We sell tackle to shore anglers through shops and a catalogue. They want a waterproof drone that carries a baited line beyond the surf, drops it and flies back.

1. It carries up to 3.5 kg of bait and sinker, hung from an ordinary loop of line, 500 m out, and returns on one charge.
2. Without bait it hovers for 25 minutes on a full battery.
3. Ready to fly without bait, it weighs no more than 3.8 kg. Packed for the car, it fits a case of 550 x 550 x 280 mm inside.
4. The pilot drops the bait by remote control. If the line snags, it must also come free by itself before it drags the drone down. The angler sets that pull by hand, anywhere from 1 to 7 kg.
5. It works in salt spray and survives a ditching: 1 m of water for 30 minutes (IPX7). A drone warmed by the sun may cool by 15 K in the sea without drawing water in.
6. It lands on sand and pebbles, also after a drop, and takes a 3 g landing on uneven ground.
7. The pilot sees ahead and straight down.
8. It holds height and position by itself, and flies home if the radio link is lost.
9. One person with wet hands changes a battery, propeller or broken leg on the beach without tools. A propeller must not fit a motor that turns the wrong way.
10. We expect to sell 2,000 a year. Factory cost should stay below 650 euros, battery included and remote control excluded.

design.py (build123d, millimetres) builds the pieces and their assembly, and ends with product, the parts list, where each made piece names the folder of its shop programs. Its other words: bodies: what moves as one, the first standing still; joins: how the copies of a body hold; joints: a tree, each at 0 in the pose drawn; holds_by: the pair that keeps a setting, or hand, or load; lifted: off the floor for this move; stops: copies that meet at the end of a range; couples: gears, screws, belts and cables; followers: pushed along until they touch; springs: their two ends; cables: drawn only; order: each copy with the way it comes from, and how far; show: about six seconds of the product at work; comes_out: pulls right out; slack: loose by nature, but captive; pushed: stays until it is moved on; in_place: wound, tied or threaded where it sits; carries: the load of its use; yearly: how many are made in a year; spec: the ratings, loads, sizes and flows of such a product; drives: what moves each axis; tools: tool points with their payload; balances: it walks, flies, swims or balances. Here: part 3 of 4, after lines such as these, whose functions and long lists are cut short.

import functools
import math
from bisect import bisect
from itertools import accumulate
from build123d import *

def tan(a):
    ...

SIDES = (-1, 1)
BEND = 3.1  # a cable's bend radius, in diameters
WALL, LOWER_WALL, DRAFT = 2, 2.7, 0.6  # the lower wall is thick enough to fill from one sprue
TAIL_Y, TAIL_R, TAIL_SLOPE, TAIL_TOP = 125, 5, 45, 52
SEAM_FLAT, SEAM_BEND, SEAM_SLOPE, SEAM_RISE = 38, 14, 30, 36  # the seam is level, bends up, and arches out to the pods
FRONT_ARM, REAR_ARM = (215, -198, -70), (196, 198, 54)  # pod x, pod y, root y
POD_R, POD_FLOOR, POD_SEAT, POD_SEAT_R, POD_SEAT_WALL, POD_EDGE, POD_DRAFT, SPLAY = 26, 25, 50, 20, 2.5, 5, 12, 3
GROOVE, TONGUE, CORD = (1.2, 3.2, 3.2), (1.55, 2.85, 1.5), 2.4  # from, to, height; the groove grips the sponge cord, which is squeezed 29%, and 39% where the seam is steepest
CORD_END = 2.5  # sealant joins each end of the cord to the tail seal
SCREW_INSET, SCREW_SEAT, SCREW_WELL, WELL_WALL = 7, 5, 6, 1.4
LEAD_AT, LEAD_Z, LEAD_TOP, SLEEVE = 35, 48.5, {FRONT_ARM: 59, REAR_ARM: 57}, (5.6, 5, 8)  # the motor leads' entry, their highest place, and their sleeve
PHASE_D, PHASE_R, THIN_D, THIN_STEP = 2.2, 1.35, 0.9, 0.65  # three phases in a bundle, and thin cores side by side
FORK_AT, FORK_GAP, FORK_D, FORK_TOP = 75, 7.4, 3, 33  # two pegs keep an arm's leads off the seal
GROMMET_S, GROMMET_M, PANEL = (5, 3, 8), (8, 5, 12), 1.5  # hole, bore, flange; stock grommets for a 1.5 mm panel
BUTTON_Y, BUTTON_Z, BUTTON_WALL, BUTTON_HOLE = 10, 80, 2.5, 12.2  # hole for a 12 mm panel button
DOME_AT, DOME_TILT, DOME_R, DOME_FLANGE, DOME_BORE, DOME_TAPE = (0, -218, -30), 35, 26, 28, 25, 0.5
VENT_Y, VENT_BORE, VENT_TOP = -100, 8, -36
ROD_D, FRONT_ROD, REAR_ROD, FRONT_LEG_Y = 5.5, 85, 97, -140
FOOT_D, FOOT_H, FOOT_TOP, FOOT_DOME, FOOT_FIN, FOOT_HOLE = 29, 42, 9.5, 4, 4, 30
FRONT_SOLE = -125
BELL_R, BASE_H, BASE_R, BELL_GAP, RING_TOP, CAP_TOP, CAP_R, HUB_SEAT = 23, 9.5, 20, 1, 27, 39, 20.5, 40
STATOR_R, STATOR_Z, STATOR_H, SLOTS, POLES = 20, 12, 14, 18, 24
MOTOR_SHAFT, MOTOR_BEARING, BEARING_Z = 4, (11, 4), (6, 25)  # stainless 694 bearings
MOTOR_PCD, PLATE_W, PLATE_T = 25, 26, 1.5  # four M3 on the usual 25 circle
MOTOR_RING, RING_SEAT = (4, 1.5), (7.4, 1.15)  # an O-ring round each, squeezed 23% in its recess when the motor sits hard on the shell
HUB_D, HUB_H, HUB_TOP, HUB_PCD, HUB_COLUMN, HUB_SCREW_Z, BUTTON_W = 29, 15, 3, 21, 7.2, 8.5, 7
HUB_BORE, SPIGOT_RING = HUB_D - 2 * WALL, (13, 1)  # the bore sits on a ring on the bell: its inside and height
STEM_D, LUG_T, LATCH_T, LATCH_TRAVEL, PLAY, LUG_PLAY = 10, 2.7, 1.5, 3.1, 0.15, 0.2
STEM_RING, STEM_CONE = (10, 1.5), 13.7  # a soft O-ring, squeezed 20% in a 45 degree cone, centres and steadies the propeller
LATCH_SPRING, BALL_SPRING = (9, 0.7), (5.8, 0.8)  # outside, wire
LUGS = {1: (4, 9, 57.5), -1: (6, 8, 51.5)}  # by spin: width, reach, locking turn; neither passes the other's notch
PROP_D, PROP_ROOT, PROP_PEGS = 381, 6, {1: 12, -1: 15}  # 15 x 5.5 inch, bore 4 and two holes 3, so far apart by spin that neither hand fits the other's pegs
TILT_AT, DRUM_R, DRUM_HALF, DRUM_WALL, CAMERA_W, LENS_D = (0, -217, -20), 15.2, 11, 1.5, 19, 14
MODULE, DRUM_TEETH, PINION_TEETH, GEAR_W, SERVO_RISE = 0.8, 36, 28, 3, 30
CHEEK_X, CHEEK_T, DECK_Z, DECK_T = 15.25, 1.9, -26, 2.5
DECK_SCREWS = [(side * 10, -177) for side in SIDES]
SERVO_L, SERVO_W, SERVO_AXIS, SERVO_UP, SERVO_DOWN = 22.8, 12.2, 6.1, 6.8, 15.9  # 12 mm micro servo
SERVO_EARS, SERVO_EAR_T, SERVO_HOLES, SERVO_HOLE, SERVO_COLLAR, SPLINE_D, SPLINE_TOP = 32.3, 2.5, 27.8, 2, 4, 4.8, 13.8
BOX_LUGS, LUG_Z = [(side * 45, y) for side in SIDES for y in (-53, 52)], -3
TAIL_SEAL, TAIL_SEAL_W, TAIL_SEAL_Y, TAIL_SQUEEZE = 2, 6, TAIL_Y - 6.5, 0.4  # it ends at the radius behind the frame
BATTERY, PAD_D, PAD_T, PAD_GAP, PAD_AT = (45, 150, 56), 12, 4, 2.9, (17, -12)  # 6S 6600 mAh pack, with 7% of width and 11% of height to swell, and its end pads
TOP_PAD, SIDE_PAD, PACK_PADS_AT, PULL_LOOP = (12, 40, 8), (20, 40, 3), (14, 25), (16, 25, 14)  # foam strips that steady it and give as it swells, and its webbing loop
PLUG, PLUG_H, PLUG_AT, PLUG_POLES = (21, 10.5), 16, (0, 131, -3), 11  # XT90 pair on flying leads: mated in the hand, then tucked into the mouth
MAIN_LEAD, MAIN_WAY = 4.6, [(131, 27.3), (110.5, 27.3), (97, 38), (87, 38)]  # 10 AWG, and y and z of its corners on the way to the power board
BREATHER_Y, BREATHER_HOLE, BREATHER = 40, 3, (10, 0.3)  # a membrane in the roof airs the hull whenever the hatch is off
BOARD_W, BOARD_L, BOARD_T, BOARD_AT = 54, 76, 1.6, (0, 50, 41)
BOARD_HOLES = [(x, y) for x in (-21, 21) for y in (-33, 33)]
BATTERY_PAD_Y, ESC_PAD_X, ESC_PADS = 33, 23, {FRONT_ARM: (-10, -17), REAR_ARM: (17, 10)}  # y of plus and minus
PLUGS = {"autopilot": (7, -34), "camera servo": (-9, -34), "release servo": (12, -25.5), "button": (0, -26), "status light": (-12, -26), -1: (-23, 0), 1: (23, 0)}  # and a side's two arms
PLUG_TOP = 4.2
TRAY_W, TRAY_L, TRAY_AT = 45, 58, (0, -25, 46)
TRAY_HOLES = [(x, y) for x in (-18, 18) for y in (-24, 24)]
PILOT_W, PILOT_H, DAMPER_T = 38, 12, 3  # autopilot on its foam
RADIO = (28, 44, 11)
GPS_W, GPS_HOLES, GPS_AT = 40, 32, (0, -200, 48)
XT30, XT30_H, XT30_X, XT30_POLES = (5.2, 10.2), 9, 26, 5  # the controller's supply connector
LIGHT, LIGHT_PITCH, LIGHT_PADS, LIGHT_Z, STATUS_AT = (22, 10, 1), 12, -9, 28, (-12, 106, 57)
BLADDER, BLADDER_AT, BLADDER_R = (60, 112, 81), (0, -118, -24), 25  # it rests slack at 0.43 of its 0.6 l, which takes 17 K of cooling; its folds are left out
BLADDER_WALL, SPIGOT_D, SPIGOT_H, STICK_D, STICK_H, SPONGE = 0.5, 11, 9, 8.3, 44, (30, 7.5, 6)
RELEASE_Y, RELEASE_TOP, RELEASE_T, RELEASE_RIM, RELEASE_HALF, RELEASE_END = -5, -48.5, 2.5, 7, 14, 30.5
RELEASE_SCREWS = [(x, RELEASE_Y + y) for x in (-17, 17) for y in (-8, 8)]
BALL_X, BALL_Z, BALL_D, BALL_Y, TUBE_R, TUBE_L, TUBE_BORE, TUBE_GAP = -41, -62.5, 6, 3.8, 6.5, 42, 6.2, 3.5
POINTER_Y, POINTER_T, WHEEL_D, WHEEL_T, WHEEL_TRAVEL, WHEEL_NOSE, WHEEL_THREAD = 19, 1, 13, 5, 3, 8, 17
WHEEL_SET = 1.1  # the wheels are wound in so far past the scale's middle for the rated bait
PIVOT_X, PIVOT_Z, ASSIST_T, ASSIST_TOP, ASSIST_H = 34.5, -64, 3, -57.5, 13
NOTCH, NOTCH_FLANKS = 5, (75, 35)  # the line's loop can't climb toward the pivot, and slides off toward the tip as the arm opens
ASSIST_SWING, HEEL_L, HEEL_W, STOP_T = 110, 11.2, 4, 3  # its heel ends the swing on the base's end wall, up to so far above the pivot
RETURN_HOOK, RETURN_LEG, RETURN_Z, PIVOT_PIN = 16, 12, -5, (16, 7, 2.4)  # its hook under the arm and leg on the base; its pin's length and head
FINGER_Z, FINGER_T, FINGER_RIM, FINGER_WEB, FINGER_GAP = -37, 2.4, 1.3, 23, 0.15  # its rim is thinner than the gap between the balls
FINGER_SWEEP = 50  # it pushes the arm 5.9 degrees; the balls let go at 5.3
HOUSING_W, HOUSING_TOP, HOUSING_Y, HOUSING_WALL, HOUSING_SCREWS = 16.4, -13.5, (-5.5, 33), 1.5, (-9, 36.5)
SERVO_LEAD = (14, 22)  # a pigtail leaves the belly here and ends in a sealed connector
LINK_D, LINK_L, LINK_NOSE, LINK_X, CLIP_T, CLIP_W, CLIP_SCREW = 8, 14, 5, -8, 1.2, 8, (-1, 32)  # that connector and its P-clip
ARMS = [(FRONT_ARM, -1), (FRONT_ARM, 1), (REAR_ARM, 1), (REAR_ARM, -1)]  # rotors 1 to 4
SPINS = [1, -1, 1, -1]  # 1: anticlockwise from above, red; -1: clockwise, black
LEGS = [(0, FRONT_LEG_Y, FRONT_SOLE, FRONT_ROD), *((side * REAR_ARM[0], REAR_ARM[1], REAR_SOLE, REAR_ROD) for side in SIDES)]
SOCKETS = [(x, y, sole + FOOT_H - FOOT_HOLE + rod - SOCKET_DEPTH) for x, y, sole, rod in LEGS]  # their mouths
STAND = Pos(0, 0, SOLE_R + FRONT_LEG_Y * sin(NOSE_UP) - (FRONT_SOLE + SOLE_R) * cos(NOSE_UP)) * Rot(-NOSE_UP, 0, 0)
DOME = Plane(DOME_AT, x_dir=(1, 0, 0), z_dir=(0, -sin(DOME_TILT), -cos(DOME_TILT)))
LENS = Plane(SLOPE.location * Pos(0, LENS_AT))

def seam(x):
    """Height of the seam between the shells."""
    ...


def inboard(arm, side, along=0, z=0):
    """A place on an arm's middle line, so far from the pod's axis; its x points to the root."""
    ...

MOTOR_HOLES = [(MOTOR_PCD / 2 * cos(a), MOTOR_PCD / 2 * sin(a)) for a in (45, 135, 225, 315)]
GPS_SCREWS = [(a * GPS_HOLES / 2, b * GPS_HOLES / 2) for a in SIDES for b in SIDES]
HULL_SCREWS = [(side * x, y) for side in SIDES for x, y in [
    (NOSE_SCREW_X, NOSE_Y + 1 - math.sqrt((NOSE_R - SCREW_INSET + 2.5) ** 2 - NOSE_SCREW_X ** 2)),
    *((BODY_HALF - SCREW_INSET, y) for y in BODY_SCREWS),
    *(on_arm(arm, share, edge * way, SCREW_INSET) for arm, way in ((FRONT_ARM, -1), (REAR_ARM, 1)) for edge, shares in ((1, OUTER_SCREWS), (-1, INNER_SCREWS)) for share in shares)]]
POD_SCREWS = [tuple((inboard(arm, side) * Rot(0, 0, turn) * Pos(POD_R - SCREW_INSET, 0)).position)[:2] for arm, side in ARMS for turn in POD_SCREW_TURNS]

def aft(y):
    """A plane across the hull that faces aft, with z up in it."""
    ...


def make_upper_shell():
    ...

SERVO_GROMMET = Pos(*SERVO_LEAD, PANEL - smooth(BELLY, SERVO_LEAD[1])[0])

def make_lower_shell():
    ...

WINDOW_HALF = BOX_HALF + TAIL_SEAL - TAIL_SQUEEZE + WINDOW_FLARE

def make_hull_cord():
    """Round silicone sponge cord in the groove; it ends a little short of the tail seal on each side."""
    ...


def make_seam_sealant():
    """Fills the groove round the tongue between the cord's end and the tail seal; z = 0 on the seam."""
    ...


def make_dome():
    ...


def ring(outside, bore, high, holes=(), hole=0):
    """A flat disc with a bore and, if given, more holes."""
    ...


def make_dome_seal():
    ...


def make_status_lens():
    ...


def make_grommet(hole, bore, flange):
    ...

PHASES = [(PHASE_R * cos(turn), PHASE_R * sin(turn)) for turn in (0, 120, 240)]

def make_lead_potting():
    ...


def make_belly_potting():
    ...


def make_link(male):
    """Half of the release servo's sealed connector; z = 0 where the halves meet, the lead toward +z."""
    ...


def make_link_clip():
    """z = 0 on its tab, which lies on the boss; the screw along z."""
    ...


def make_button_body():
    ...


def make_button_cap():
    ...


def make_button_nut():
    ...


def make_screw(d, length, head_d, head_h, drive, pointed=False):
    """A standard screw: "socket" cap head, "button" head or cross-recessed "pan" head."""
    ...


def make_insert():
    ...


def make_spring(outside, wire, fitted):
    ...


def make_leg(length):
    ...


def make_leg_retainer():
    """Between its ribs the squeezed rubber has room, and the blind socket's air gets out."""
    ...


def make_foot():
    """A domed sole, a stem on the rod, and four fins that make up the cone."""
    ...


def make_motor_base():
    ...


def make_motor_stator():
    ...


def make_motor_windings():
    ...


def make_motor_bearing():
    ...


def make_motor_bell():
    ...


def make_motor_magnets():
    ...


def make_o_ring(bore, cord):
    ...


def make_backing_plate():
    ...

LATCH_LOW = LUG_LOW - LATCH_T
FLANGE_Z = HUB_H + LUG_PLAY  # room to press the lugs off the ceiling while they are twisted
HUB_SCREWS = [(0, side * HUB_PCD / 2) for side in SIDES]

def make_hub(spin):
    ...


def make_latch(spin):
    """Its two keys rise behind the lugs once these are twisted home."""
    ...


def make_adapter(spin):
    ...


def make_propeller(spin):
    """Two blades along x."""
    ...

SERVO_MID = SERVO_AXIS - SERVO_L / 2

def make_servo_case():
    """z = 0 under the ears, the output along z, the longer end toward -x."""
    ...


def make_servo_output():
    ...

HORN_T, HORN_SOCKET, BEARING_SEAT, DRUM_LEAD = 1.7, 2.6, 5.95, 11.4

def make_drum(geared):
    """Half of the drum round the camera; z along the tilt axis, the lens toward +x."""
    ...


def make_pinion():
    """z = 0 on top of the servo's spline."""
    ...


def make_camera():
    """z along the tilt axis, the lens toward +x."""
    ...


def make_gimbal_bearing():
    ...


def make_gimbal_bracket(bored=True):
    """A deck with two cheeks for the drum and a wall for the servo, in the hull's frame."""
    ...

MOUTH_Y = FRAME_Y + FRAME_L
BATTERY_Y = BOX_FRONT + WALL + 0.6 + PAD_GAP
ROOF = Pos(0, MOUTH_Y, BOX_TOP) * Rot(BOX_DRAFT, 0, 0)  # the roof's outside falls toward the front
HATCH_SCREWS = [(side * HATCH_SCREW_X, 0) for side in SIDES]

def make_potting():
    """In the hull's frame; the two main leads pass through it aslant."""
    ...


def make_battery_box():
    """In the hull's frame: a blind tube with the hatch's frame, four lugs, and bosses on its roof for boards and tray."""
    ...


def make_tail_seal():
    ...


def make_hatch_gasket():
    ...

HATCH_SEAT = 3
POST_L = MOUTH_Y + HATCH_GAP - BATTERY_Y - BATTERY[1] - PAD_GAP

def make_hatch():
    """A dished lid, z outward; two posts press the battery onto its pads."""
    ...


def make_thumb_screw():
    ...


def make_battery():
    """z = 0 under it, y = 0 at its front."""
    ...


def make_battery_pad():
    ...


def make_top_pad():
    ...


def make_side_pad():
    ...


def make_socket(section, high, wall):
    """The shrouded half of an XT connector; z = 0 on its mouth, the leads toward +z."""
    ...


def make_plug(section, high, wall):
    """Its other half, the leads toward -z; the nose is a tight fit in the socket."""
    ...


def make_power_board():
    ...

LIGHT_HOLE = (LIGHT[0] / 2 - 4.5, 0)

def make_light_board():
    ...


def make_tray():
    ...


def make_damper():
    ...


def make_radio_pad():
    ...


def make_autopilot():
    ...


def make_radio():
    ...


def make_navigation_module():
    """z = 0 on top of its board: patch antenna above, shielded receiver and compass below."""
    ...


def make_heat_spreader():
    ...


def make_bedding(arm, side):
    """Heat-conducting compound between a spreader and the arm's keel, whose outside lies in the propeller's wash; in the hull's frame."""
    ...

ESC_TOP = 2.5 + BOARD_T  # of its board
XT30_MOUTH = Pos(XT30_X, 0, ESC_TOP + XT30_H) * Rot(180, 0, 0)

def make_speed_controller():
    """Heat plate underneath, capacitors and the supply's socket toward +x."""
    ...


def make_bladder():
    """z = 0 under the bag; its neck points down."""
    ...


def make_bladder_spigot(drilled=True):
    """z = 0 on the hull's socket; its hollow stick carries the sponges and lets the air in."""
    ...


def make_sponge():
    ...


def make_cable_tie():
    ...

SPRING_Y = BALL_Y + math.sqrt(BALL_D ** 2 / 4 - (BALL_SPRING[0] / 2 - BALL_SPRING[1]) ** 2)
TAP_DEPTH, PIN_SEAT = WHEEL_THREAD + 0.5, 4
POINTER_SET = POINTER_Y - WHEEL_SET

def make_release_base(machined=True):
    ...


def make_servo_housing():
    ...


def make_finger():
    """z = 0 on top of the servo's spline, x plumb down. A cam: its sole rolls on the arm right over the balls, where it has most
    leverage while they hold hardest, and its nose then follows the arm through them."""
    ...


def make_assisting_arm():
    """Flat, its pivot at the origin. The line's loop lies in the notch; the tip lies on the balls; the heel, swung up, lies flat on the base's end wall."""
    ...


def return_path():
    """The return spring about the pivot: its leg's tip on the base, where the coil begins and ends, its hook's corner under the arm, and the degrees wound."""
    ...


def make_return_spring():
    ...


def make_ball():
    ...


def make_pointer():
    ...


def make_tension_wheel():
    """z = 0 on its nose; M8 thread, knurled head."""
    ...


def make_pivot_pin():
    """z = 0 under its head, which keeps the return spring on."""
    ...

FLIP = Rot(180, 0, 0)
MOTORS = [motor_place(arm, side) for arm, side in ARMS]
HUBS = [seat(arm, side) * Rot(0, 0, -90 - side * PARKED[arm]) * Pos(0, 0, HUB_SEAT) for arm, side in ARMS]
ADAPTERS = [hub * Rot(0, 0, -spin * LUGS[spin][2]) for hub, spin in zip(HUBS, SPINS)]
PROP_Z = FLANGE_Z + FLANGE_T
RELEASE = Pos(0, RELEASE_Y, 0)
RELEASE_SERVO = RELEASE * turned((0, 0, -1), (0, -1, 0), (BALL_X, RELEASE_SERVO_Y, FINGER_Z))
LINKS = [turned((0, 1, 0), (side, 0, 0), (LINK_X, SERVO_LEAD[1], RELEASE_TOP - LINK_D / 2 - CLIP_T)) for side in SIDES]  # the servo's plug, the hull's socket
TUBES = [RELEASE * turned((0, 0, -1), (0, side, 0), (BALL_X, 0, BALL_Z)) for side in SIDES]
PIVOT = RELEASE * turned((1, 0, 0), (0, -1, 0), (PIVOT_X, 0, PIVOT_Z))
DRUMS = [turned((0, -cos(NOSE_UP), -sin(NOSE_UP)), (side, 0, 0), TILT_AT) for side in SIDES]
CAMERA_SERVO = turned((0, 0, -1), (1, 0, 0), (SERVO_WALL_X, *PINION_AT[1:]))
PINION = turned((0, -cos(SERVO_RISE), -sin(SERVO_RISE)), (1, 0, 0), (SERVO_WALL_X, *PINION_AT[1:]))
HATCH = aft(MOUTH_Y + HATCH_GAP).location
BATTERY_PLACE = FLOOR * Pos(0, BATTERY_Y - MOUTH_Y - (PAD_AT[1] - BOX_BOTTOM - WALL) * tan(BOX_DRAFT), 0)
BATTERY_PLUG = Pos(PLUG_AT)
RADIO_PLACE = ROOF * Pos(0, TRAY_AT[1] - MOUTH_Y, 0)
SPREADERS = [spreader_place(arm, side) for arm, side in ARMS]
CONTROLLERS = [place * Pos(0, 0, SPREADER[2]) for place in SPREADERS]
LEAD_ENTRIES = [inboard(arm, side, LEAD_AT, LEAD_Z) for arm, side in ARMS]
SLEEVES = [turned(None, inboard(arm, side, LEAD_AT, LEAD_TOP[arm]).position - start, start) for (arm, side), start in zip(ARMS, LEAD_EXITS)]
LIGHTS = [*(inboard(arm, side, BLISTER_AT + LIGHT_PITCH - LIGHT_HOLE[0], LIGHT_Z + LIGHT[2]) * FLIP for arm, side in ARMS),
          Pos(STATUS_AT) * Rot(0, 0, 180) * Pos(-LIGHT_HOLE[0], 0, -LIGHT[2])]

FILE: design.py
BOSS_SCREWS = {
    "gimbal": [Pos(x, y, DECK_Z + DECK_T) for x, y in DECK_SCREWS],
    "flight lights": [place * Pos(LIGHT_HOLE) * FLIP for place in LIGHTS[:4]],
    "status light": [LIGHTS[4] * Pos(LIGHT_HOLE) * FLIP],
    "box": [Pos(x, y, 0) for x, y in BOX_LUGS],
    "board": [Pos(BOARD_AT) * Pos(x, y, BOARD_T) for x, y in BOARD_HOLES],
    "tray": [Pos(TRAY_AT) * Pos(x, y, WALL) for x, y in TRAY_HOLES],
    "clip": [Pos(*CLIP_SCREW, RELEASE_TOP - 2 * CLIP_T) * FLIP],
    "navigation": [Pos(GPS_AT) * Pos(x, y, -BOARD_T) * FLIP for x, y in GPS_SCREWS],
    "release": [Pos(x, y, RELEASE_TOP - RELEASE_T) * FLIP for x, y in RELEASE_SCREWS]}


def copies(piece, places):
    return [STAND * place * piece for place in places]


if __name__ == "__main__":
    insert, servo_case, servo_output = make_insert(), make_servo_case(), make_servo_output()
    assembly = Compound(children=[
        STAND * make_lower_shell(),  # Lower shell-1
        STAND * make_upper_shell(),  # Upper shell-1
        STAND * make_hull_cord(),  # Hull cord-1
        *copies(make_seam_sealant(), [Pos(side * (WINDOW_HALF + CORD_END / 2), TAIL_Y - (GROOVE[0] + GROOVE[1]) / 2) for side in SIDES]),  # Seam sealant
        *copies(make_screw(2.9, 16, 5.5, 2.2, "pan", True), [Pos(x, y, seam(x) - SCREW_SEAT) * FLIP for x, y in HULL_SCREWS]),  # Hull screw
        *copies(make_screw(2.9, 13, 5.5, 2.2, "pan", True), [Pos(x, y, SEAM_RISE - SCREW_SEAT) * FLIP for x, y in POD_SCREWS]),  # Pod screw
        *copies(make_screw(2.9, 9.5, 5.5, 2.4, "pan", True), [place for group in BOSS_SCREWS.values() for place in group]),  # Boss screw
        STAND * DOME.location * make_dome_seal(),  # Dome seal-1
        STAND * DOME.offset(DOME_TAPE).location * make_dome(),  # Dome-1
        STAND * LENS.location * make_status_lens(),  # Status lens-1
        *copies(make_grommet(*GROMMET_M), LEAD_ENTRIES),  # Lead grommet
        *copies(make_lead_potting(), LEAD_ENTRIES),  # Lead potting
        STAND * SERVO_GROMMET * make_grommet(*GROMMET_S),  # Servo grommet-1
        STAND * SERVO_GROMMET * make_belly_potting(),  # Belly potting-1
        STAND * LINKS[1] * make_link(False),  # Servo socket-1
        STAND * LINKS[0] * make_link(True),  # Servo plug-1
        STAND * Pos(*CLIP_SCREW, RELEASE_TOP) * make_link_clip(),  # Socket clip-1
        STAND * Pos(0, BUTTON_Y, BUTTON_Z) * make_button_body(),  # Power button-1
        STAND * Pos(0, BUTTON_Y, BUTTON_Z) * make_button_cap(),  # Power button cap-1
        STAND * Pos(0, BUTTON_Y, BUTTON_Z - BUTTON_WALL) * make_button_nut(),  # Power button nut-1
        *copies(make_leg_retainer(), [Pos(spot) for spot in SOCKETS]),  # Leg retainer
        STAND * Pos(0, FRONT_LEG_Y, FRONT_SOLE + FOOT_H - FOOT_HOLE) * make_leg(FRONT_ROD),  # Front leg-1
        *copies(make_leg(REAR_ROD), [Pos(x, y, sole + FOOT_H - FOOT_HOLE) for x, y, sole, _ in LEGS[1:]]),  # Rear leg
        *copies(make_foot(), [Pos(x, y, sole) for x, y, sole, _ in LEGS]),  # Foot
        *copies(make_o_ring(*MOTOR_RING), [m * Pos(*spot, -RING_SEAT[1] / 2) for m in MOTORS for spot in MOTOR_HOLES]),  # Motor O-ring
        *copies(make_backing_plate(), [m * Pos(0, 0, -POD_SEAT_WALL - PLATE_T) for m in MOTORS]),  # Backing plate
        *copies(make_screw(3, 8, 5.7, 1.65, "button"), [m * Pos(*spot, -POD_SEAT_WALL - PLATE_T) * FLIP for m in MOTORS for spot in MOTOR_HOLES]),  # Motor screw
        *copies(make_motor_base(), MOTORS),  # Motor base
        *copies(make_motor_stator(), MOTORS),  # Motor stator
        *copies(make_motor_windings(), MOTORS),  # Motor windings
        *copies(ring(*SLEEVE), SLEEVES),  # Motor lead sleeve
        *copies(make_motor_bearing(), [m * Pos(0, 0, z) for m in MOTORS for z in BEARING_Z]),  # Motor bearing
        *copies(make_motor_bell(), [h * Pos(0, 0, -HUB_SEAT) for h in HUBS]),  # Motor bell
        *copies(make_motor_magnets(), [h * Pos(0, 0, -HUB_SEAT) for h in HUBS]),  # Motor magnets
        *copies(make_hub(1), HUBS[::2]),  # Hub CCW
        *copies(make_hub(-1), HUBS[1::2]),  # Hub CW
        *copies(make_latch(1), HUBS[::2]),  # Latch CCW
        *copies(make_latch(-1), HUBS[1::2]),  # Latch CW
        *copies(make_spring(*LATCH_SPRING, LATCH_LOW), HUBS),  # Latch spring
        *copies(make_screw(2.5, 12, 4.5, 2.5, "socket"), [h * Pos(*spot, HUB_SCREW_Z) for h in HUBS for spot in HUB_SCREWS]),  # Hub screw
        *copies(make_adapter(1), ADAPTERS[::2]),  # Adapter CCW
        *copies(make_adapter(-1), ADAPTERS[1::2]),  # Adapter CW

        *copies(make_o_ring(*STEM_RING), [h * Pos(0, 0, FLANGE_Z - 0.4 * STEM_RING[1]) for h in HUBS]),  # Stem O-ring
        *copies(insert, [h * Pos(0, 0, PROP_Z) for h in HUBS] + [aft(MOUTH_Y).location * Pos(spot) for spot in HATCH_SCREWS]),  # Insert
        *copies(make_propeller(1), [h * Pos(0, 0, PROP_Z) for h in HUBS[::2]]),  # Propeller CCW
        *copies(make_propeller(-1), [h * Pos(0, 0, PROP_Z) for h in HUBS[1::2]]),  # Propeller CW
        *copies(make_screw(4, 12, 7.6, 2.2, "button"), [h * Pos(0, 0, PROP_Z + PROP_ROOT) for h in HUBS]),  # Propeller screw
        STAND * make_gimbal_bracket(),  # Gimbal bracket-1
        *copies(make_gimbal_bearing(), [d * Pos(0, 0, CHEEK_X) for d in DRUMS]),  # Gimbal bearing
        STAND * DRUMS[1] * make_camera(),  # Camera-1
        STAND * DRUMS[1] * make_drum(True),  # Camera drum-1
        STAND * DRUMS[0] * make_drum(False),  # Drum lid-1
        *copies(make_screw(2, 12, 3.8, 2, "socket"), [d * Pos(0, 0, CHEEK_X + CHEEK_T + 0.6) for d in DRUMS]),  # Pivot screw
        STAND * CAMERA_SERVO * servo_case,  # Camera servo-1
        STAND * PINION * servo_output,  # Camera servo output-1
        STAND * PINION * Pos(0, 0, SPLINE_TOP) * make_pinion(),  # Pinion-1
        *copies(make_screw(2, 5, 4, 1.6, "pan"), [place * Pos(0, 0, SPLINE_TOP + HORN_T) for place in (PINION, RELEASE_SERVO)]),  # Horn screw
        *copies(make_screw(2, 8, 3.8, 1.6, "pan", True), [CAMERA_SERVO * Pos(SERVO_MID + side * SERVO_HOLES / 2, 0, SERVO_EAR_T) for side in SIDES]),  # Servo screw
        *copies(make_screw(2.2, 6.5, 4.2, 1.8, "pan", True), [RELEASE * Pos(BALL_X, y, RELEASE_TOP + WALL) for y in HOUSING_SCREWS]),  # Housing screw
        STAND * make_battery_box(),  # Battery box-1
        STAND * aft(TAIL_SEAL_Y).location * make_tail_seal(),  # Tail seal-1
        STAND * aft(MOUTH_Y).location * make_hatch_gasket(),  # Hatch gasket-1
        STAND * HATCH * make_hatch(),  # Hatch-1
        *copies(make_thumb_screw(), [HATCH * Pos(*spot, HATCH_SEAT) for spot in HATCH_SCREWS]),  # Thumb screw
        STAND * BATTERY_PLACE * make_battery(),  # Battery-1
        *copies(make_battery_pad(), [aft(BATTERY_Y - PAD_GAP).location * Pos(side * PAD_AT[0], PAD_AT[1]) for side in SIDES] + [HATCH * Pos(side * PAD_AT[0], PAD_AT[1], -POST_L - PAD_T) for side in SIDES]),  # Battery pad
        *copies(make_top_pad(), [BATTERY_PLACE * Pos(side * PACK_PADS_AT[0], PACK_PADS_AT[1], BATTERY[2]) for side in SIDES]),  # Top pad
        *copies(make_side_pad(), [BATTERY_PLACE * Pos(side * BATTERY[0] / 2, PACK_PADS_AT[1], BATTERY[2] / 2) * Rot(0, side * 90, 0) for side in SIDES]),  # Side pad
        STAND * BATTERY_PLUG * make_socket(PLUG, PLUG_H, 1),  # Battery socket-1
        STAND * BATTERY_PLUG * make_plug(PLUG, PLUG_H, 1),  # Battery plug-1
        STAND * make_potting(),  # Potting-1
        STAND * ROOF * Pos(0, BREATHER_Y - MOUTH_Y, 0) * ring(BREATHER[0], 0, BREATHER[1]),  # Breather-1
        STAND * Pos(BOARD_AT) * make_power_board(),  # Power board-1
        STAND * Pos(TRAY_AT) * make_tray(),  # Tray-1
        STAND * Pos(TRAY_AT) * Pos(0, 0, WALL) * make_damper(),  # Damper-1
        STAND * Pos(TRAY_AT) * Pos(0, 0, WALL + DAMPER_T) * make_autopilot(),  # Autopilot-1
        STAND * RADIO_PLACE * make_radio_pad(),  # Radio pad-1
        STAND * RADIO_PLACE * Pos(0, 0, 1) * make_radio(),  # Radio-1
        STAND * Pos(GPS_AT) * make_navigation_module(),  # Navigation module-1
        *copies(make_heat_spreader(), SPREADERS),  # Heat spreader
        STAND * make_bedding(*ARMS[0]),  # Front left bedding-1
        STAND * make_bedding(*ARMS[1]),  # Front right bedding-1
        STAND * make_bedding(*ARMS[2]),  # Rear right bedding-1
        STAND * make_bedding(*ARMS[3]),  # Rear left bedding-1
        *copies(make_speed_controller(), CONTROLLERS),  # Speed controller
        *copies(make_plug(XT30, XT30_H, 0.6), [place * XT30_MOUTH for place in CONTROLLERS]),  # Controller plug
        *copies(make_light_board(), LIGHTS),  # Light board
        STAND * Pos(BLADDER_AT) * make_bladder(),  # Bladder-1
        STAND * Pos(0, VENT_Y, VENT_TOP) * make_bladder_spigot(),  # Bladder spigot-1
        *copies(make_sponge(), [Pos(0, VENT_Y, VENT_TOP + share * STICK_H) for share in (0.7, 1.05)]),  # Sponge
        STAND * Pos(0, VENT_Y, VENT_TOP + SPIGOT_H / 2) * make_cable_tie(),  # Cable tie-1
        STAND * RELEASE * make_release_base(),  # Release base-1
        STAND * RELEASE * make_servo_housing(),  # Servo housing-1
        STAND * RELEASE_SERVO * servo_case,  # Release servo-1
        STAND * RELEASE_SERVO * servo_output,  # Release servo output-1
        STAND * RELEASE_SERVO * Pos(0, 0, SPLINE_TOP) * make_finger(),  # Finger-1
        STAND * PIVOT * Pos(0, 0, -ASSIST_T / 2) * make_assisting_arm(),  # Assisting arm-1
        STAND * PIVOT * make_return_spring(),  # Return spring-1
        STAND * PIVOT * Pos(0, 0, 4.1 - PIVOT_PIN[0]) * make_pivot_pin(),  # Pivot pin-1
        *copies(make_ball(), [t * Pos(0, 0, BALL_Y) for t in TUBES]),  # Ball
        *copies(make_spring(*BALL_SPRING, POINTER_SET - SPRING_Y), [t * Pos(0, 0, SPRING_Y) for t in TUBES]),  # Ball spring
        *copies(make_pointer(), [t * Pos(0, 0, POINTER_SET) for t in TUBES]),  # Pointer
        *copies(make_tension_wheel(), [t * Pos(0, 0, POINTER_SET + POINTER_T) for t in TUBES]),  # Tension wheel
    ])


# ---- The product

def at(place, *spot):
    """A point of a place in the hull, as the drone stands."""
    return [round(v, 3) for v in (STAND * place * Pos(*spot or (0, 0, 0))).position]


def way(place, *direction):
    return [round(v, 5) for v in (STAND * place * Pos(*direction)).position - (STAND * place).position]


def names(piece, last, first=1):
    return [f"{piece}-{k}" for k in range(first, last + 1)]


def boss_screws(group):
    before = sum(len(places) for places in list(BOSS_SCREWS.values())[:list(BOSS_SCREWS).index(group)])
    return names("Boss screw", before + len(BOSS_SCREWS[group]), before + 1)


def handed(piece, k):
    """The copy of a handed piece on rotor k, counted from 0."""
    return f"{piece} {'CCW' if SPINS[k] > 0 else 'CW'}-{k // 2 + 1}"


def made(folder, material, finish, **more):
    return {"folder": folder, "material": material, "finish": finish, **more}


def bought(name, material, finish, grams, **more):
    return {"bought": name, "material": material, "finish": finish, "grams": grams, **more}


def tapped(d, pitch, start, end, male=False):
    return {"male": male, "d": d, "pitch": pitch, "from": list(start), "to": list(end)}


def put(what, place=Pos(), direction=(0, 0, 1), travel=40, **more):
    return {"put": what if isinstance(what, list) else [what], "from": way(place, *direction), "travel": travel, **more}


HULL, BELOW, ASTERN = Pos(), (0, 0, -1), (0, 1, 0)
ROTORS = ["front left", "front right", "rear right", "rear left"]
MOTOR = "waterproof brushless outrunner motor 4014, 400 KV, 22.8 V, 30 A"
SERVO = "hobby servo micro 13 g, metal gears, 5 V, 0.18 N m"
WET_SERVO = "waterproof brushless hobby servo micro 21 g, steel gears, 8 V, 1 N m"
BUTTON = "sealed panel push button 12 mm, latching, flush, 36 V 2 A, with its O-ring"
POTTING_PU, BEDDING = "two-part polyurethane potting compound", "two-part heat-conducting polyurethane potting compound, 1 W/m K"
BEDDINGS = [f"{rotor.capitalize()} bedding" for rotor in ROTORS]
BLACK, STEEL = "#18191b plastic", "stainless steel"
HORN_THREAD = [tapped(2, 0.4, (0, 0, SPLINE_TOP), (0, 0, SPLINE_TOP - 4.5))]


def rotor_steps(k):
    """Hub and latch go on the bell; the propeller on its adapter presses the latch down, is twisted home, and is sprung up onto its lugs."""
    hub, spin = HUBS[k], SPINS[k]
    return [put(f"Latch spring-{k + 1}", hub), put(handed("Latch", k), hub), put(handed("Hub", k), hub), put(names("Hub screw", 2 * k + 2, 2 * k + 1), hub),
            {"group": f"propeller {k + 1}", "steps": [{"put": [handed("Adapter", k)]}, put(f"Insert-{k + 1}", hub), {"put": [f"Stem O-ring-{k + 1}"], "in_place": "opened"},
                                                      put(handed("Propeller", k), hub), put(f"Propeller screw-{k + 1}", hub)]},
            {"put": [f"@propeller {k + 1}"], "path": [way(hub, 0, 0, -LUG_PLAY), way(hub, 0, 0, 40)], "lead": -spin * LUG_PLAY * 360 / LUGS[spin][2], "at": at(hub), "aside": {handed("Latch", k): way(hub, 0, 0, -LATCH_TRAVEL)}}]


def motor_steps(k):
    motor, n = MOTORS[k], k + 1
    return [put(names("Motor O-ring", 4 * n, 4 * n - 3), motor),
            put([f"Motor {part}-{n}" for part in ("base", "stator", "windings", "lead sleeve", "bell", "magnets")] + names("Motor bearing", 2 * n, 2 * n - 1), motor),
            put(f"Backing plate-{n}", motor, BELOW), put(names("Motor screw", 4 * n, 4 * n - 3), motor, BELOW)]


def tube_steps(k):
    """The tube is packed with marine PTFE grease first: the arm wedges each ball against its bore, where it must slide freely."""
    tube, n = TUBES[k], k + 1
    return [put(f"Ball-{n}", tube), put(f"Ball spring-{n}", tube),
            {"put": [f"Pointer-{n}"], "path": [way(tube, 0, 0, WHEEL_SET), way(tube, 15, 0, 0)], "turn": {"at": at(tube, 0, 0, POINTER_SET + POINTER_T / 2), "axis": way(tube, 1, 0, 0), "angle": 90}},
            put(f"Tension wheel-{n}", tube)]


def cable(d, finish, corners, first=()):
    """A cable through corners in the hull's frame, each rounded to a little over three diameters; first: its start on a moving body."""
    corners, through = [Vector(p) for p in corners], list(first)
    ways = [(b - a).normalized() for a, b in zip(corners, corners[1:])]
    spots = [(corners[0], ways[0])]
    for corner, before, after in zip(corners[1:], ways, ways[1:]):
        back = BEND * d * tan(before.get_angle(after) / 2)
        spots += [(corner - before * back, before), (corner + after * back, after)]
    for spot, heading in [*spots, (corners[-1], ways[-1])]:
        if not through or math.dist(through[-1][1], at(HULL, *spot)) > 1:
            through.append(["hull", at(HULL, *spot), way(HULL, *heading)])
    return {"d": d, "finish": finish, "through": through}


def flat_lead(finishes, corners):
    """The cores of a thin lead, side by side."""
    return [cable(THIN_D, finish, [Vector(p) + Vector(1, 1, 1) * THIN_STEP * (k - (len(finishes) - 1) / 2) for p in corners]) for k, finish in enumerate(finishes)]


def on(place, *spots):
    return [(place * Pos(spot)).position for spot in spots]


BOARD = Pos(BOARD_AT) * Pos(0, 0, BOARD_T)
AUTOPILOT = Pos(TRAY_AT) * Pos(0, 0, WALL + DAMPER_T + PILOT_H / 2)
RADIO_PORTS = RADIO_PLACE * Pos(0, 0, 1 + RADIO[2] / 2)
RED, DARK, GREY, WHITE = "#b3201b rubber", "black rubber", "grey rubber", "white rubber"
POLES_X = [(-PLUG_POLES / 2, RED), (PLUG_POLES / 2, DARK)]


def plug(name, rise, across=0, along=0):
    """From a corner so high above a plug of the power board down into it."""
    x, y = PLUGS[name]
    return on(BOARD, (x + across, y + along, rise), (x + across, y + along, PLUG_TOP))


def port(place, length, x, end, clear):
    """From a corner so far in front of a module's socket into it."""
    return on(place, (x, end * (length / 2 + clear), 0), (x, end * (length / 2 - 2.5), 0))


def arm_cables(k):
    """Supply, signal and light leads from the power board into an arm, and the three phases through its fork and on to its motor."""
    (arm, side), esc, xt30 = ARMS[k], CONTROLLERS[k] * Pos(0, 0, ESC_TOP), CONTROLLERS[k] * XT30_MOUTH * Pos(0, 0, -XT30_H)
    mirrored = lambda *spots: [(side * x, y, z) for x, y, z in spots]
    aft_of, middle = math.copysign(1, (esc * Pos(0, 1, 0)).position.Y - esc.position.Y), inboard(arm, side)
    if arm == FRONT_ARM:
        pairs = [((26.5, 28, 49.5), (29.5, -5, 39), (29.5, -52, 37)), ((23.5, 18, 47.5), (25.5, -5, 38), (25.5, -60, 37))]
        thin = [((24.5, 20, 54), (27.5, -5, 44), (27.5, -56, 42)), ((22, 20, 52.5), (25.2, -5, 44), (25.2, -59, 42))]
    else:
        pairs = [((32, 67, 45.5),), ((33, 59, 46),)]
        thin = [((35, 53, 43.5), (48, 55, 41)), ((35, 56, 47), (48, 58, 43.5))]
    leads = []
    for pad, run, finish, pole in zip(ESC_PADS[arm], pairs, (RED, DARK), (-aft_of, aft_of)):
        leads.append(cable(3, finish, [*on(BOARD, (side * ESC_PAD_X, pad, 0.5)), *mirrored(*run), *on(xt30, (0, pole * XT30_POLES / 2, -10), (0, pole * XT30_POLES / 2, 0))]))
    start, beside = [plug(side, rise, along=math.copysign(along, arm[1]))[::-1] for rise, along in ((13, 0.5), (11.5, 3))], -8.5 * aft_of
    leads.append(cable(1.2, WHITE, [*start[0], *mirrored(*thin[0]), *on(esc, (44, beside, 32), (XT30_X + 2, beside, 0.3))]))
    leads.extend(flat_lead((RED, DARK), [*start[1], *mirrored(*thin[1]), *on(esc, (44, 1.3 * beside, 35), (10, 1.3 * beside, 16), (-30, 1.3 * beside, 0)), *on(middle, (FORK_AT + 10, 0, FORK_TOP - 10), (FORK_AT - 6, 0, FORK_TOP - 10)),
                                         *on(LIGHTS[k], (LIGHT_PITCH + 6, 6, -4), (LIGHT_PADS, 4, -5.5), (LIGHT_PADS, 0, 0))]))
    for (up, across), y in zip(PHASES, (0, 6, -6)):
        bends = on(middle, (FORK_AT + 12, across, FORK_TOP - 5 + up), (FORK_AT - 4, across, FORK_TOP - 5 + up), (LEAD_AT + 20, across, 37.5 + up), (LEAD_AT + up, across, 37.5 + up), (LEAD_AT + up, across, LEAD_TOP[arm] + up))
        leads.append(cable(PHASE_D, DARK, [*on(esc, (-22, y, 0.5), (-36, y, 5)), *bends, *on(MOTORS[k], (BASE_R - 0.5, across, 5 + up), (STATOR_R - 5, 2.5 * across, STATOR_Z - 3))]))
    return leads


# Rails and leads
# 22.8 V from the 6S pack, 15 A in hover, 43 A with the rated bait, 83 A at full throttle: 10 AWG -> XT90 -> 120 A of fuses on the power board
#   -> its main switch, which only the power button works: on a low pack the autopilot warns, drops the bait and flies home.
#   Behind it, four 14 AWG pairs with XT30 plugs feed the 40 A speed controllers, and three phases each the 30 A motors. The button off cuts all four.
# 5 V, 3 A from the board's step-down converter: autopilot 0.3 A, and through it radio 0.3 A, camera 0.2 A and navigation module 0.1 A;
#   camera servo, 0.8 A at stall; five lights, 0.2 A in all.
# 8 V, 3 A from a second converter with a fuse of its own: only the release servo, 2.2 A at stall, so no fault out in the wet reaches the autopilot.
# Signals: the autopilot's six pulse outputs and its lamp driver go by its link and the board's plugs to controllers, servos and status light;
#   volts and amps come back by the same link.
# The links to autopilot, radio, camera and navigation module are jacketed, with supply, return and signal cores in each
# The heavy leads are soldered to the power board on the bench. The pigtail is threaded through the belly before its plug's housing goes on.
# Thin leads end in keyed plugs and the phases in bullet plugs; those into the upper shell have 100 mm of slack to lift it by
CABLES = [
    *(cable(MAIN_LEAD, finish, [*on(BATTERY_PLACE, (x, BATTERY[1], 2.4)), *on(BATTERY_PLUG, (x, 0, -2 * PLUG_H + 1.5), (x, 0, -PLUG_H))]) for x, finish in POLES_X),
    *(cable(MAIN_LEAD, finish, [*on(BATTERY_PLUG, (x, 0, PLUG_H)), *((x, *corner) for corner in MAIN_WAY), *on(Pos(BOARD_AT), (x, BATTERY_PAD_Y, -0.3))]) for x, finish in POLES_X),
    *(lead for k in range(4) for lead in arm_cables(k)),
    *(cable(1.2, finish, [(side * 2.5, BUTTON_Y + 1, BUTTON_Z - 21.5), *plug("button", BUTTON_Z - 21.5 - BOARD.position.Z, side * 0.65)]) for side, finish in zip(SIDES, (RED, DARK))),
    cable(2.4, GREY, [*port(AUTOPILOT, PILOT_W, 9, 1, 3)[1:], *plug("autopilot", AUTOPILOT.position.Z - BOARD.position.Z)]),
    cable(1.6, GREY, [*port(AUTOPILOT, PILOT_W, -9, 1, 14)[::-1], *port(RADIO_PORTS, RADIO[1], -4.5, 1, 11)]),
    cable(1.8, DARK, [*on(Pos(GPS_AT), (0, GPS_W / 2 - 0.5, -BOARD_T - 2), (0, GPS_W / 2 + 4, -BOARD_T - 2)), (24.5, -163, 51.5), (24.5, -82, 51.5), *port(AUTOPILOT, PILOT_W, 9, -1, 12)]),
    cable(1.6, DARK, [(-19, -240, 2), (-19, -236, 22), (-26.5, -165, 49), (-26.5, -80, 49), (-19, -59, 42), *port(RADIO_PORTS, RADIO[1], -4.5, -1, 8)],
          [["camera", at(DRUMS[0], 0, up, out), way(DRUMS[0], 0, lean, 1)] for up, out, lean in ((CAMERA_W / 2 + 0.5, 2, 0.4), (DRUM_LEAD, DRUM_HALF - 2, 0), (DRUM_LEAD, DRUM_HALF + 2, 0))]),
    *flat_lead((DARK, RED, WHITE), [*on(CAMERA_SERVO, (SERVO_AXIS, 0, 4 - SERVO_DOWN), (SERVO_AXIS + 3.6, 0, 4 - SERVO_DOWN), (SERVO_AXIS + 3.6, 11, 4 - SERVO_DOWN), (-33, 11, 4 - SERVO_DOWN)), (-23.5, -163, 52.5), (-23.5, -82, 52.5), (-21.5, -50, 55), (-21.5, 2, 55), *plug("camera servo", 13)]),
    *flat_lead((DARK, RED, WHITE), [(BALL_X + 2, SERVO_LEAD[1], FINGER_Z - SERVO_AXIS), (BALL_X + 2, SERVO_LEAD[1], RELEASE_TOP + 2), (BALL_X + 9.5, SERVO_LEAD[1], RELEASE_TOP + 2), *on(LINKS[0], (0, 0, LINK_L + 3), (0, 0, LINK_L))]),
    *flat_lead((DARK, RED, WHITE), [*on(LINKS[1], (0, 0, LINK_L), (0, 0, SERVO_LEAD[0] - LINK_X)), *on(SERVO_GROMMET, (0, 0, 7.5)), (22, 34, -38.6), (27, 39, -36.5), (30, 40, -28), (30, 40, 42), (27, 33, 55), *plug("release servo", 15)]),
    *flat_lead((RED, DARK), [*plug("status light", 11.5)[::-1], (-6, 58, 57), (11, 88, 53.5), *on(LIGHTS[4], (LIGHT_PADS, 6, -2.5), (LIGHT_PADS, 0, -0.3))]),
    *(cable(1.2, DARK, [*on(RADIO_PORTS, (side * 11, -RADIO[1] / 2, -3), (side * 11, -RADIO[1] / 2 - 10, -2.5)), (side * 21, -62, 36), (side * 31, -68, 44), *on(inboard(*ARMS[k]), (197, 0, 45), (137, 0, 53))]) for k, side in enumerate(SIDES)),  # antennas: their far ends are free
]

product = {
    "name": "Waterproof fishing bait-drop drone",
    "yearly": 2000,
    "pieces": {
        "Lower shell": made("lower_shell", "PC", "#e6e9ec plastic"),
        "Upper shell": made("upper_shell", "PC", "#232527 plastic"),
        "Hull cord": bought(f"closed-cell silicone sponge sealing cord {CORD} mm, cut to length", "silicone foam", "grey rubber", 6),
        "Seam sealant": bought("neutral-cure silicone sealant", "silicone", "grey rubber", 0.02),
        "Hull screw": bought("stainless thread-forming sealing screw 2.9 x 16, pan head with a captive O-ring", "stainless steel 316", STEEL, 0.95, threads=[tapped(2.9, -1.3, (0, 0, 0), (0, 0, -16), True)]),
        "Pod screw": bought("stainless thread-forming sealing screw 2.9 x 13, pan head with a captive O-ring", "stainless steel 316", STEEL, 0.85, threads=[tapped(2.9, -1.3, (0, 0, 0), (0, 0, -13), True)]),
        "Boss screw": {"bought": "TAPPING 2.9x9.5", "finish": STEEL},
        "Dome seal": made("dome_seal", "foam", "black rubber"),  # closed-cell acrylic bonding tape
        "Dome": made("dome", "PC", "#0c0d0e clear"),
        "Status lens": made("status_lens", "PC", "clear"),
        "Lead grommet": bought("rubber grommet for an 8 mm hole, 8 x 5, 1.5 mm panel", "rubber EPDM", "black rubber", 0.5),
        "Servo grommet": bought("rubber grommet for a 5 mm hole, 5 x 3, 1.5 mm panel", "rubber EPDM", "black rubber", 0.2),
        "Lead potting": bought(POTTING_PU, "polyurethane", "black rubber", 0.4),
        "Belly potting": bought(POTTING_PU, "polyurethane", "black rubber", 0.2),
        "Servo socket": bought("sealed 3-pole inline socket 8 mm on a pigtail, IP68, 3 A", "PVC and brass", BLACK, 2),
        "Servo plug": bought("sealed 3-pole inline plug 8 mm on the servo's lead, IP68, 3 A", "PVC and brass", BLACK, 1.5),
        "Socket clip": bought("nylon P-clip for 8 mm, hole 3.2", "PA6", BLACK, 0.6),
        "Power button": bought(BUTTON, "stainless steel 316", STEEL, 5, threads=[tapped(12, 0.75, (0, 0, 0), (0, 0, -12), True)]),
        "Power button cap": bought(BUTTON, "stainless steel 316", STEEL, 0.8),
        "Power button nut": bought(BUTTON, "brass", "nickel", 1.1, threads=[tapped(12, 0.75, (0, 0, 0), (0, 0, -3))]),
        "Leg retainer": made("leg_retainer", "rubber EPDM", "black rubber"),
        "Front leg": bought(f"pultruded carbon fibre rod {ROD_D} x {FRONT_ROD}", "carbon fibre", BLACK, 3.1),
        "Rear leg": bought(f"pultruded carbon fibre rod {ROD_D} x {REAR_ROD}", "carbon fibre", BLACK, 3.6),
        "Foot": made("foot", "rubber EPDM", "black rubber"),
        "Motor O-ring": {"bought": "ORING 4x1.5", "material": "rubber EPDM"},
        "Backing plate": made("backing_plate", "aluminium 5052-H32", "anodised aluminium"),
        "Motor screw": {"bought": "ISO7380 M3x8", "finish": STEEL},  # this and the hub, propeller, pivot and horn screws come with a dry thread-locking patch
        "Motor base": bought(MOTOR, "aluminium 6061-T6", "black anodised", 15, threads=[tapped(3, 0.5, (*spot, 0), (*spot, 5.5)) for spot in MOTOR_HOLES]),
        "Motor stator": bought(MOTOR, "electrical steel, epoxy coated", "dark green paint", 62),
        "Motor windings": bought(MOTOR, "copper", "#5a3218 paint", 34),
        "Motor lead sleeve": bought(MOTOR, "rubber EPDM", "black rubber", 0.1),
        "Motor bearing": bought(MOTOR, "stainless steel 420", STEEL, 1.7),
        "Motor bell": bought(MOTOR, "aluminium and steel", "black anodised", 37, threads=[tapped(2.5, 0.45, (*spot, HUB_SEAT + SPIGOT_RING[1]), (*spot, HUB_SEAT - 4.5)) for spot in HUB_SCREWS]),
        "Motor magnets": bought(MOTOR, "neodymium", "nickel", 18),
        "Hub CCW": made("hub_ccw", "PA6-GF30", "#2a2c2e plastic"),
        "Hub CW": made("hub_cw", "PA6-GF30", "#2a2c2e plastic"),
        "Latch CCW": made("latch_ccw", "acetal (POM)", "#c4202e plastic"),
        "Latch CW": made("latch_cw", "acetal (POM)", BLACK),
        "Latch spring": made("latch_spring", "stainless steel 304", STEEL),
        "Hub screw": {"bought": "ISO4762 M2.5x12", "finish": STEEL},
        "Adapter CCW": made("adapter_ccw", "PA6-GF30", BLACK),
        "Adapter CW": made("adapter_cw", "PA6-GF30", BLACK),
        "Stem O-ring": {"bought": "ORING 10x1.5", "material": "silicone"},
        "Insert": {"bought": "INSERT M4x6"},
        "Propeller CCW": bought("carbon fibre propeller 15 x 5.5, anticlockwise", "carbon fibre", BLACK, 23),
        "Propeller CW": bought(f"carbon fibre propeller 15 x 5.5, clockwise, its two holes drilled {PROP_PEGS[-1]} mm apart to order", "carbon fibre", BLACK, 23),
        "Propeller screw": {"bought": "ISO7380 M4x12", "finish": STEEL},
        "Gimbal bracket": made("gimbal_bracket", "ABS", "#4a4c4e plastic"),
        "Gimbal bearing": bought("flanged ball bearing MF62, 2 x 6 x 2.5", "bearing steel 100Cr6", "steel", 0.4),
        "Camera": bought("micro camera 19 mm, 1080p, 5 V 1 W", "ABS and glass", BLACK, 9, threads=[tapped(2, 0.4, (0, 0, side * CAMERA_W / 2), (0, 0, side * (CAMERA_W / 2 - 4.8))) for side in SIDES]),
        "Camera drum": made("camera_drum", "acetal (POM)", BLACK),
        "Drum lid": made("drum_lid", "acetal (POM)", BLACK),
        "Pivot screw": {"bought": "ISO4762 M2x12", "finish": STEEL},
        "Camera servo": bought(SERVO, "PA6-GF30", BLACK, 12.7),
        "Camera servo output": bought(SERVO, "brass", "brass", 0.6, threads=HORN_THREAD),
        "Pinion": made("pinion", "PA6", "#4a4c4e plastic"),
        "Horn screw": {"bought": "ISO7045 M2x5", "finish": STEEL},
        "Servo screw": {"bought": "TAPPING 2x8", "finish": STEEL},
        "Housing screw": {"bought": "TAPPING 2.2x6.5", "finish": STEEL},
        "Battery box": made("battery_box", "PC", "#232527 plastic"),
        "Tail seal": made("tail_seal", "silicone", "black rubber"),
        "Hatch gasket": made("hatch_gasket", "foam", "black rubber"),  # self-adhesive closed-cell EPDM sponge
        "Hatch": made("hatch", "PC", "#232527 plastic"),
        "Thumb screw": bought("stainless knurled thumb screw M4 x 10, with collar, head 11", "stainless steel 316", STEEL, 5.8, threads=[tapped(4, 0.7, (0, 0, 0), (0, 0, -10), True)]),
        "Battery": bought("lithium polymer battery pack 6S HV, 22.8 V, 6600 mAh, 25 C, tabs potted, with capped balance lead and pull loop", "lithium polymer", "#27406e plastic", 820),  # a bare flight pack: its fuse is on the power board, and the autopilot watches its voltage
        "Battery pad": made("battery_pad", "foam", "black foam"),
        "Top pad": made("top_pad", "foam", "black foam"),
        "Side pad": made("side_pad", "foam", "black foam"),
        "Battery socket": bought("XT90 socket on the main leads, 90 A, potted behind its contacts", "PA6 and brass", "yellow plastic", 8),
        "Potting": bought(POTTING_PU, "polyurethane", "black rubber", 2.2),
        "Breather": bought("self-adhesive vent patch 10 mm, watertight membrane on a polyester carrier, IP68", "PET", "white plastic", 0.03),
        "Battery plug": bought("XT90 plug on the battery's leads, 90 A, potted behind its contacts", "PA6 and brass", "yellow plastic", 8),
        "Power board": made("power_board", "FR4", "green"),
        "Tray": made("tray", "ABS", "#4a4c4e plastic"),
        "Damper": made("damper", "foam", "grey foam"),
        "Autopilot": bought("compact autopilot with gyros, accelerometers and barometer, 5 V 1.5 W", "ABS and FR4", "#d8dadc plastic", 22),
        "Radio pad": made("radio_pad", "foam", "grey foam"),
        "Radio": bought("2.4 GHz control, telemetry and video receiver with two antennas, 5 V 1.5 W", "ABS and FR4", BLACK, 18),
        "Navigation module": bought("satellite receiver and compass module, 5 V 0.3 W", "FR4 and ceramic", "#1f5f8a paint", 17),
        "Heat spreader": made("heat_spreader", "aluminium 5052-H32", "aluminium"),
        **{name: bought(BEDDING, "polyurethane", "grey rubber", 10) for name in BEDDINGS},  # 10 K/W from spreader to air: 40 K up after a pack flown with the rated bait
        "Speed controller": bought("coated brushless speed controller 40 A, 6S, with XT30 socket", "FR4 and aluminium", "#1d5c34 paint", 27),
        "Controller plug": bought("XT30 plug, 30 A", "PA6 and brass", "yellow plastic", 1),
        "Light board": made("light_board", "FR4", "white"),
        "Bladder": bought("slack latex bladder 0.6 l", "rubber NR", "#d9b86a rubber", 17),
        "Bladder spigot": made("bladder_spigot", "ABS", "white plastic"),
        "Sponge": made("sponge", "foam", "yellow foam"),
        "Cable tie": bought("cable tie 2.5 x 100", "PA6", BLACK, 0.2),
        "Release base": made("release_base", "PA6-GF30", BLACK, threads=[tapped(8, 1.25, (BALL_X, side * TUBE_L, BALL_Z), (BALL_X, side * (TUBE_L - TAP_DEPTH), BALL_Z)) for side in SIDES]),
        "Servo housing": made("servo_housing", "PA6-GF30", "#55585a plastic"),
        "Release servo": bought(WET_SERVO, "PA6-GF30 and aluminium", BLACK, 20.4),
        "Release servo output": bought(WET_SERVO, "stainless steel 304", STEEL, 0.6, threads=HORN_THREAD),
        "Finger": made("finger", "PA6-GF30", BLACK),
        "Assisting arm": made("assisting_arm", "stainless steel 316", "blackened steel"),
        "Return spring": made("return_spring", "stainless spring steel 301", STEEL),
        "Pivot pin": bought("stainless grooved pin with round head 4 x 16, ISO 8746", "stainless steel 316", STEEL, 2.2),
        "Ball": {"bought": "BALL 6", "finish": STEEL},
        "Ball spring": made("ball_spring", "stainless steel 304", STEEL),
        "Pointer": made("pointer", "stainless steel 316", STEEL),
        "Tension wheel": made("tension_wheel", "aluminium 6061-T6", "black anodised", threads=[tapped(8, 1.25, (0, 0, WHEEL_NOSE), (0, 0, WHEEL_NOSE + WHEEL_THREAD - 2.5), True)]),
    },
    "bodies": {
        "hull": ["Lower shell-1"],
        **{f"{rotor} rotor": [f"Motor bell-{k + 1}", f"Motor magnets-{k + 1}", handed("Hub", k), *names("Hub screw", 2 * k + 2, 2 * k + 1), f"Latch spring-{k + 1}",
                              handed("Adapter", k), f"Stem O-ring-{k + 1}", f"Insert-{k + 1}", handed("Propeller", k), f"Propeller screw-{k + 1}"] for k, rotor in enumerate(ROTORS)},
        **{f"{rotor} latch": [handed("Latch", k)] for k, rotor in enumerate(ROTORS)},
        "camera": ["Camera-1", "Camera drum-1", "Drum lid-1", *names("Pivot screw", 2)],
        "pinion": ["Camera servo output-1", "Pinion-1", "Horn screw-1"],
        "finger": ["Release servo output-1", "Finger-1", "Horn screw-2"],
        "assisting arm": ["Assisting arm-1"],
        **{f"{part.lower()} {n}": [f"{part}-{n}"] for part in ("Ball", "Pointer", "Tension wheel") for n in (1, 2)},
        "power button": ["Power button cap-1"],
        "battery connector": ["Battery socket-1", "Battery plug-1"],
    },

    "joins": [
        ["Dome seal-1", "Lower shell-1", "glue"], ["Dome-1", "Dome seal-1", "glue"], ["Status lens-1", "Upper shell-1", "glue"],
        *([f"Lead grommet-{n}", "Upper shell-1", "press"] for n in range(1, 5)), ["Servo grommet-1", "Lower shell-1", "press"],  # snapped in
        *([potting, "Upper shell-1", "glue"] for potting in names("Lead potting", 4)), ["Belly potting-1", "Lower shell-1", "glue"],
        ["Hull cord-1", "Upper shell-1", "press"], *([sealant, other, "glue"] for sealant in names("Seam sealant", 2) for other in ("Hull cord-1", "Tail seal-1")),
        ["Servo socket-1", "Socket clip-1", "clamp"], ["Servo plug-1", "Servo socket-1", "press"],
        *([f"Leg retainer-{n}", "Lower shell-1", "press"] for n in range(1, 4)),
        *(join for n, leg in enumerate(["Front leg-1", *names("Rear leg", 2)], 1) for join in ([leg, f"Leg retainer-{n}", "press"], [f"Foot-{n}", leg, "press"])),
        *([f"Insert-{k + 1}", handed("Adapter", k), "press"] for k in range(4)), *([insert, "Battery box-1", "press"] for insert in names("Insert", 6, 5)),  # knurled, and melted in
        *([bearing, "Gimbal bracket-1", "press"] for bearing in names("Gimbal bearing", 2)),  # caught by their flanges; the pivot screws clamp the inner rings, and the cheeks spring to suit
        *([pad, "Battery box-1", "glue"] for pad in names("Battery pad", 2)), *([pad, "Hatch-1", "glue"] for pad in names("Battery pad", 4, 3)),
        ["Tail seal-1", "Battery box-1", "press"], ["Hatch gasket-1", "Battery box-1", "glue"], ["Potting-1", "Battery box-1", "glue"], ["Breather-1", "Battery box-1", "glue"],
        *([pad, "Battery-1", "glue"] for pad in names("Top pad", 2) + names("Side pad", 2)),
        ["Battery plug-1", "Battery socket-1", "press"], *([f"Controller plug-{n}", f"Speed controller-{n}", "press"] for n in range(1, 5)),  # held by their sprung contacts
        ["Damper-1", "Tray-1", "glue"], ["Autopilot-1", "Damper-1", "glue"], ["Radio pad-1", "Battery box-1", "glue"], ["Radio-1", "Radio pad-1", "glue"],
        *(join for n, name in enumerate(BEDDINGS, 1) for join in ([f"{name}-1", "Lower shell-1", "glue"], [f"Heat spreader-{n}", f"{name}-1", "glue"], [f"Speed controller-{n}", f"Heat spreader-{n}", "glue"])),
        ["Bladder spigot-1", "Lower shell-1", "glue"], ["Bladder-1", "Bladder spigot-1", "press"], ["Cable tie-1", "Bladder-1", "tie"],
        *([sponge, "Bladder spigot-1", "press"] for sponge in names("Sponge", 2)),
        ["Pivot pin-1", "Release base-1", "press"],
    ],
    "joints": [
        *({"name": f"{rotor} rotor", "type": "hinge", "on": "hull", "moves": f"{rotor} rotor", "at": at(motor), "axis": way(motor, 0, 0, spin)} for rotor, motor, spin in zip(ROTORS, MOTORS, SPINS)),
        *({"name": f"{rotor} latch", "type": "slide", "on": f"{rotor} rotor", "moves": f"{rotor} latch", "at": at(hub, 0, 0, LATCH_LOW), "axis": way(hub, *BELOW), "range": [0, LATCH_TRAVEL]} for rotor, hub in zip(ROTORS, HUBS)),
        {"name": "camera tilt", "type": "hinge", "on": "hull", "moves": "camera", "at": at(DRUMS[1]), "axis": [1, 0, 0], "range": [0, 90]},
        {"name": "pinion", "type": "hinge", "on": "hull", "moves": "pinion", "at": at(PINION, 0, 0, SPLINE_TOP), "axis": [1, 0, 0]},
        {"name": "release", "type": "hinge", "on": "hull", "moves": "finger", "at": at(RELEASE_SERVO, 0, 0, SPLINE_TOP), "axis": way(HULL, *ASTERN), "range": [0, FINGER_SWEEP]},
        {"name": "assisting arm", "type": "hinge", "on": "hull", "moves": "assisting arm", "at": at(PIVOT), "axis": way(PIVOT, 0, 0, 1), "range": [0, ASSIST_SWING], "lifted": True, "holds_by": "load"},  # it swings wide only in the air, while the bait slides off
        *({"name": f"ball {n}", "type": "slide", "on": "hull", "moves": f"ball {n}", "at": at(tube, 0, 0, BALL_Y), "axis": way(tube, 0, 0, 1), "range": [0, 1]} for n, tube in enumerate(TUBES, 1)),
        *({"name": f"tension {n}", "type": "screw", "on": "hull", "moves": f"tension wheel {n}", "at": at(tube, 0, 0, TUBE_L), "axis": way(tube, 0, 0, -1), "pitch": 1.25, "range": [-360 * (WHEEL_THREAD + WHEEL_SET) / 1.25, 360 * (WHEEL_TRAVEL - WHEEL_SET) / 1.25], "comes_out": True} for n, tube in enumerate(TUBES, 1)),
        *({"name": f"pointer {n}", "type": "slide", "on": "hull", "moves": f"pointer {n}", "at": at(tube, 0, 0, POINTER_SET), "axis": way(tube, 0, 0, 1), "range": [WHEEL_SET - WHEEL_TRAVEL, WHEEL_SET + WHEEL_TRAVEL]} for n, tube in enumerate(TUBES, 1)),
        {"name": "power button", "type": "slide", "on": "hull", "moves": "power button", "at": at(HULL, 0, BUTTON_Y, BUTTON_Z), "axis": way(HULL, *BELOW), "range": [0, 1.5]},
        {"name": "battery connector", "type": "ball", "on": "hull", "moves": "battery connector", "at": at(BATTERY_PLUG, 0, 0, PLUG_H), "axis": way(HULL, *BELOW), "slack": True},  # it hangs on its leads
    ],
    "drives": [
        *({"joint": f"{rotor} rotor", "by": [f"Motor base-{n}", f"Motor bell-{n}"], "rated": 0.45, "peak": 0.7, "speed": 39000} for n, rotor in enumerate(ROTORS, 1)),
        {"joint": "camera tilt", "by": ["Camera servo-1", "Camera servo output-1"], "rated": 0.07, "peak": 0.2, "speed": 90},
        {"joint": "release", "by": ["Release servo-1", "Release servo output-1"], "rated": 0.33, "peak": 1, "speed": 500},
    ],
    # The line hangs on the assisting arm, whose pivot and balls carry its pull into the base. For a drop the servo adds what the bait's weight
    # lacks of the breakaway: as set, 0.2 N m with the rated bait and 0.3 with none; 0.75 with none, the wheels fully in and the arm dry with salt.
    "tools": [{"on": "Release base-1", "at": at(RELEASE, 0, 0, ASSIST_TOP - NOTCH), "payload_kg": 3.5}],
    "balances": True,  # it flies
    "couples": [{"follows": "pinion", "drive": "camera tilt", "ratio": -DRUM_TEETH / PINION_TEETH, "between": ["Pinion-1", "Camera drum-1"]}],
    "followers": [
        {"joint": "assisting arm", "between": ["Assisting arm-1", "Finger-1"], "pushed": True},  # only past the balls; from there the bait swings it
        *({"joint": f"ball {n}", "between": [f"Ball-{n}", "Assisting arm-1"], "toward": -1} for n in (1, 2)),
        *({"joint": f"pointer {n}", "between": [f"Pointer-{n}", f"Tension wheel-{n}"], "toward": 1} for n in (1, 2)),
    ],
    "stops": [
        *(stop for k, rotor in enumerate(ROTORS) for stop in ({"joint": f"{rotor} latch", "at": 0, "between": [handed("Latch", k), handed("Adapter", k)]}, {"joint": f"{rotor} latch", "at": LATCH_TRAVEL, "between": [handed("Latch", k), f"Motor bell-{k + 1}"]})),
        *({"joint": "assisting arm", "at": end, "between": ["Assisting arm-1", "Release base-1"]} for end in (0, ASSIST_SWING)),
    ],
    "springs": [
        *({"copy": f"Latch spring-{k + 1}", "from": [f"{rotor} rotor", at(HUBS[k])], "to": [f"{rotor} latch", at(HUBS[k], 0, 0, LATCH_LOW)]} for k, rotor in enumerate(ROTORS)),
        *({"copy": f"Ball spring-{n}", "from": [f"ball {n}", at(tube, 0, 0, SPRING_Y)], "to": [f"pointer {n}", at(tube, 0, 0, POINTER_SET)]} for n, tube in enumerate(TUBES, 1)),
        {"copy": "Return spring-1", "from": ["hull", at(PIVOT, *return_path()[0])], "to": ["assisting arm", at(PIVOT, *return_path()[3] - Vector(0, 0, RETURN_Z))]},
    ],
    "cables": CABLES,
    "order": [
        {"put": ["Lower shell-1"]},
        put("Dome seal-1", DOME.location), put("Dome-1", DOME.location), put(names("Leg retainer", 3), HULL, BELOW), put("Servo grommet-1", HULL, BELOW),
        {"group": "pigtail", "steps": [{"put": ["Servo socket-1"]}, put("Socket clip-1", LINKS[1])]},
        put("@pigtail", HULL, BELOW), put(boss_screws("clip"), HULL, BELOW), {"put": ["Belly potting-1"], "in_place": "poured"},
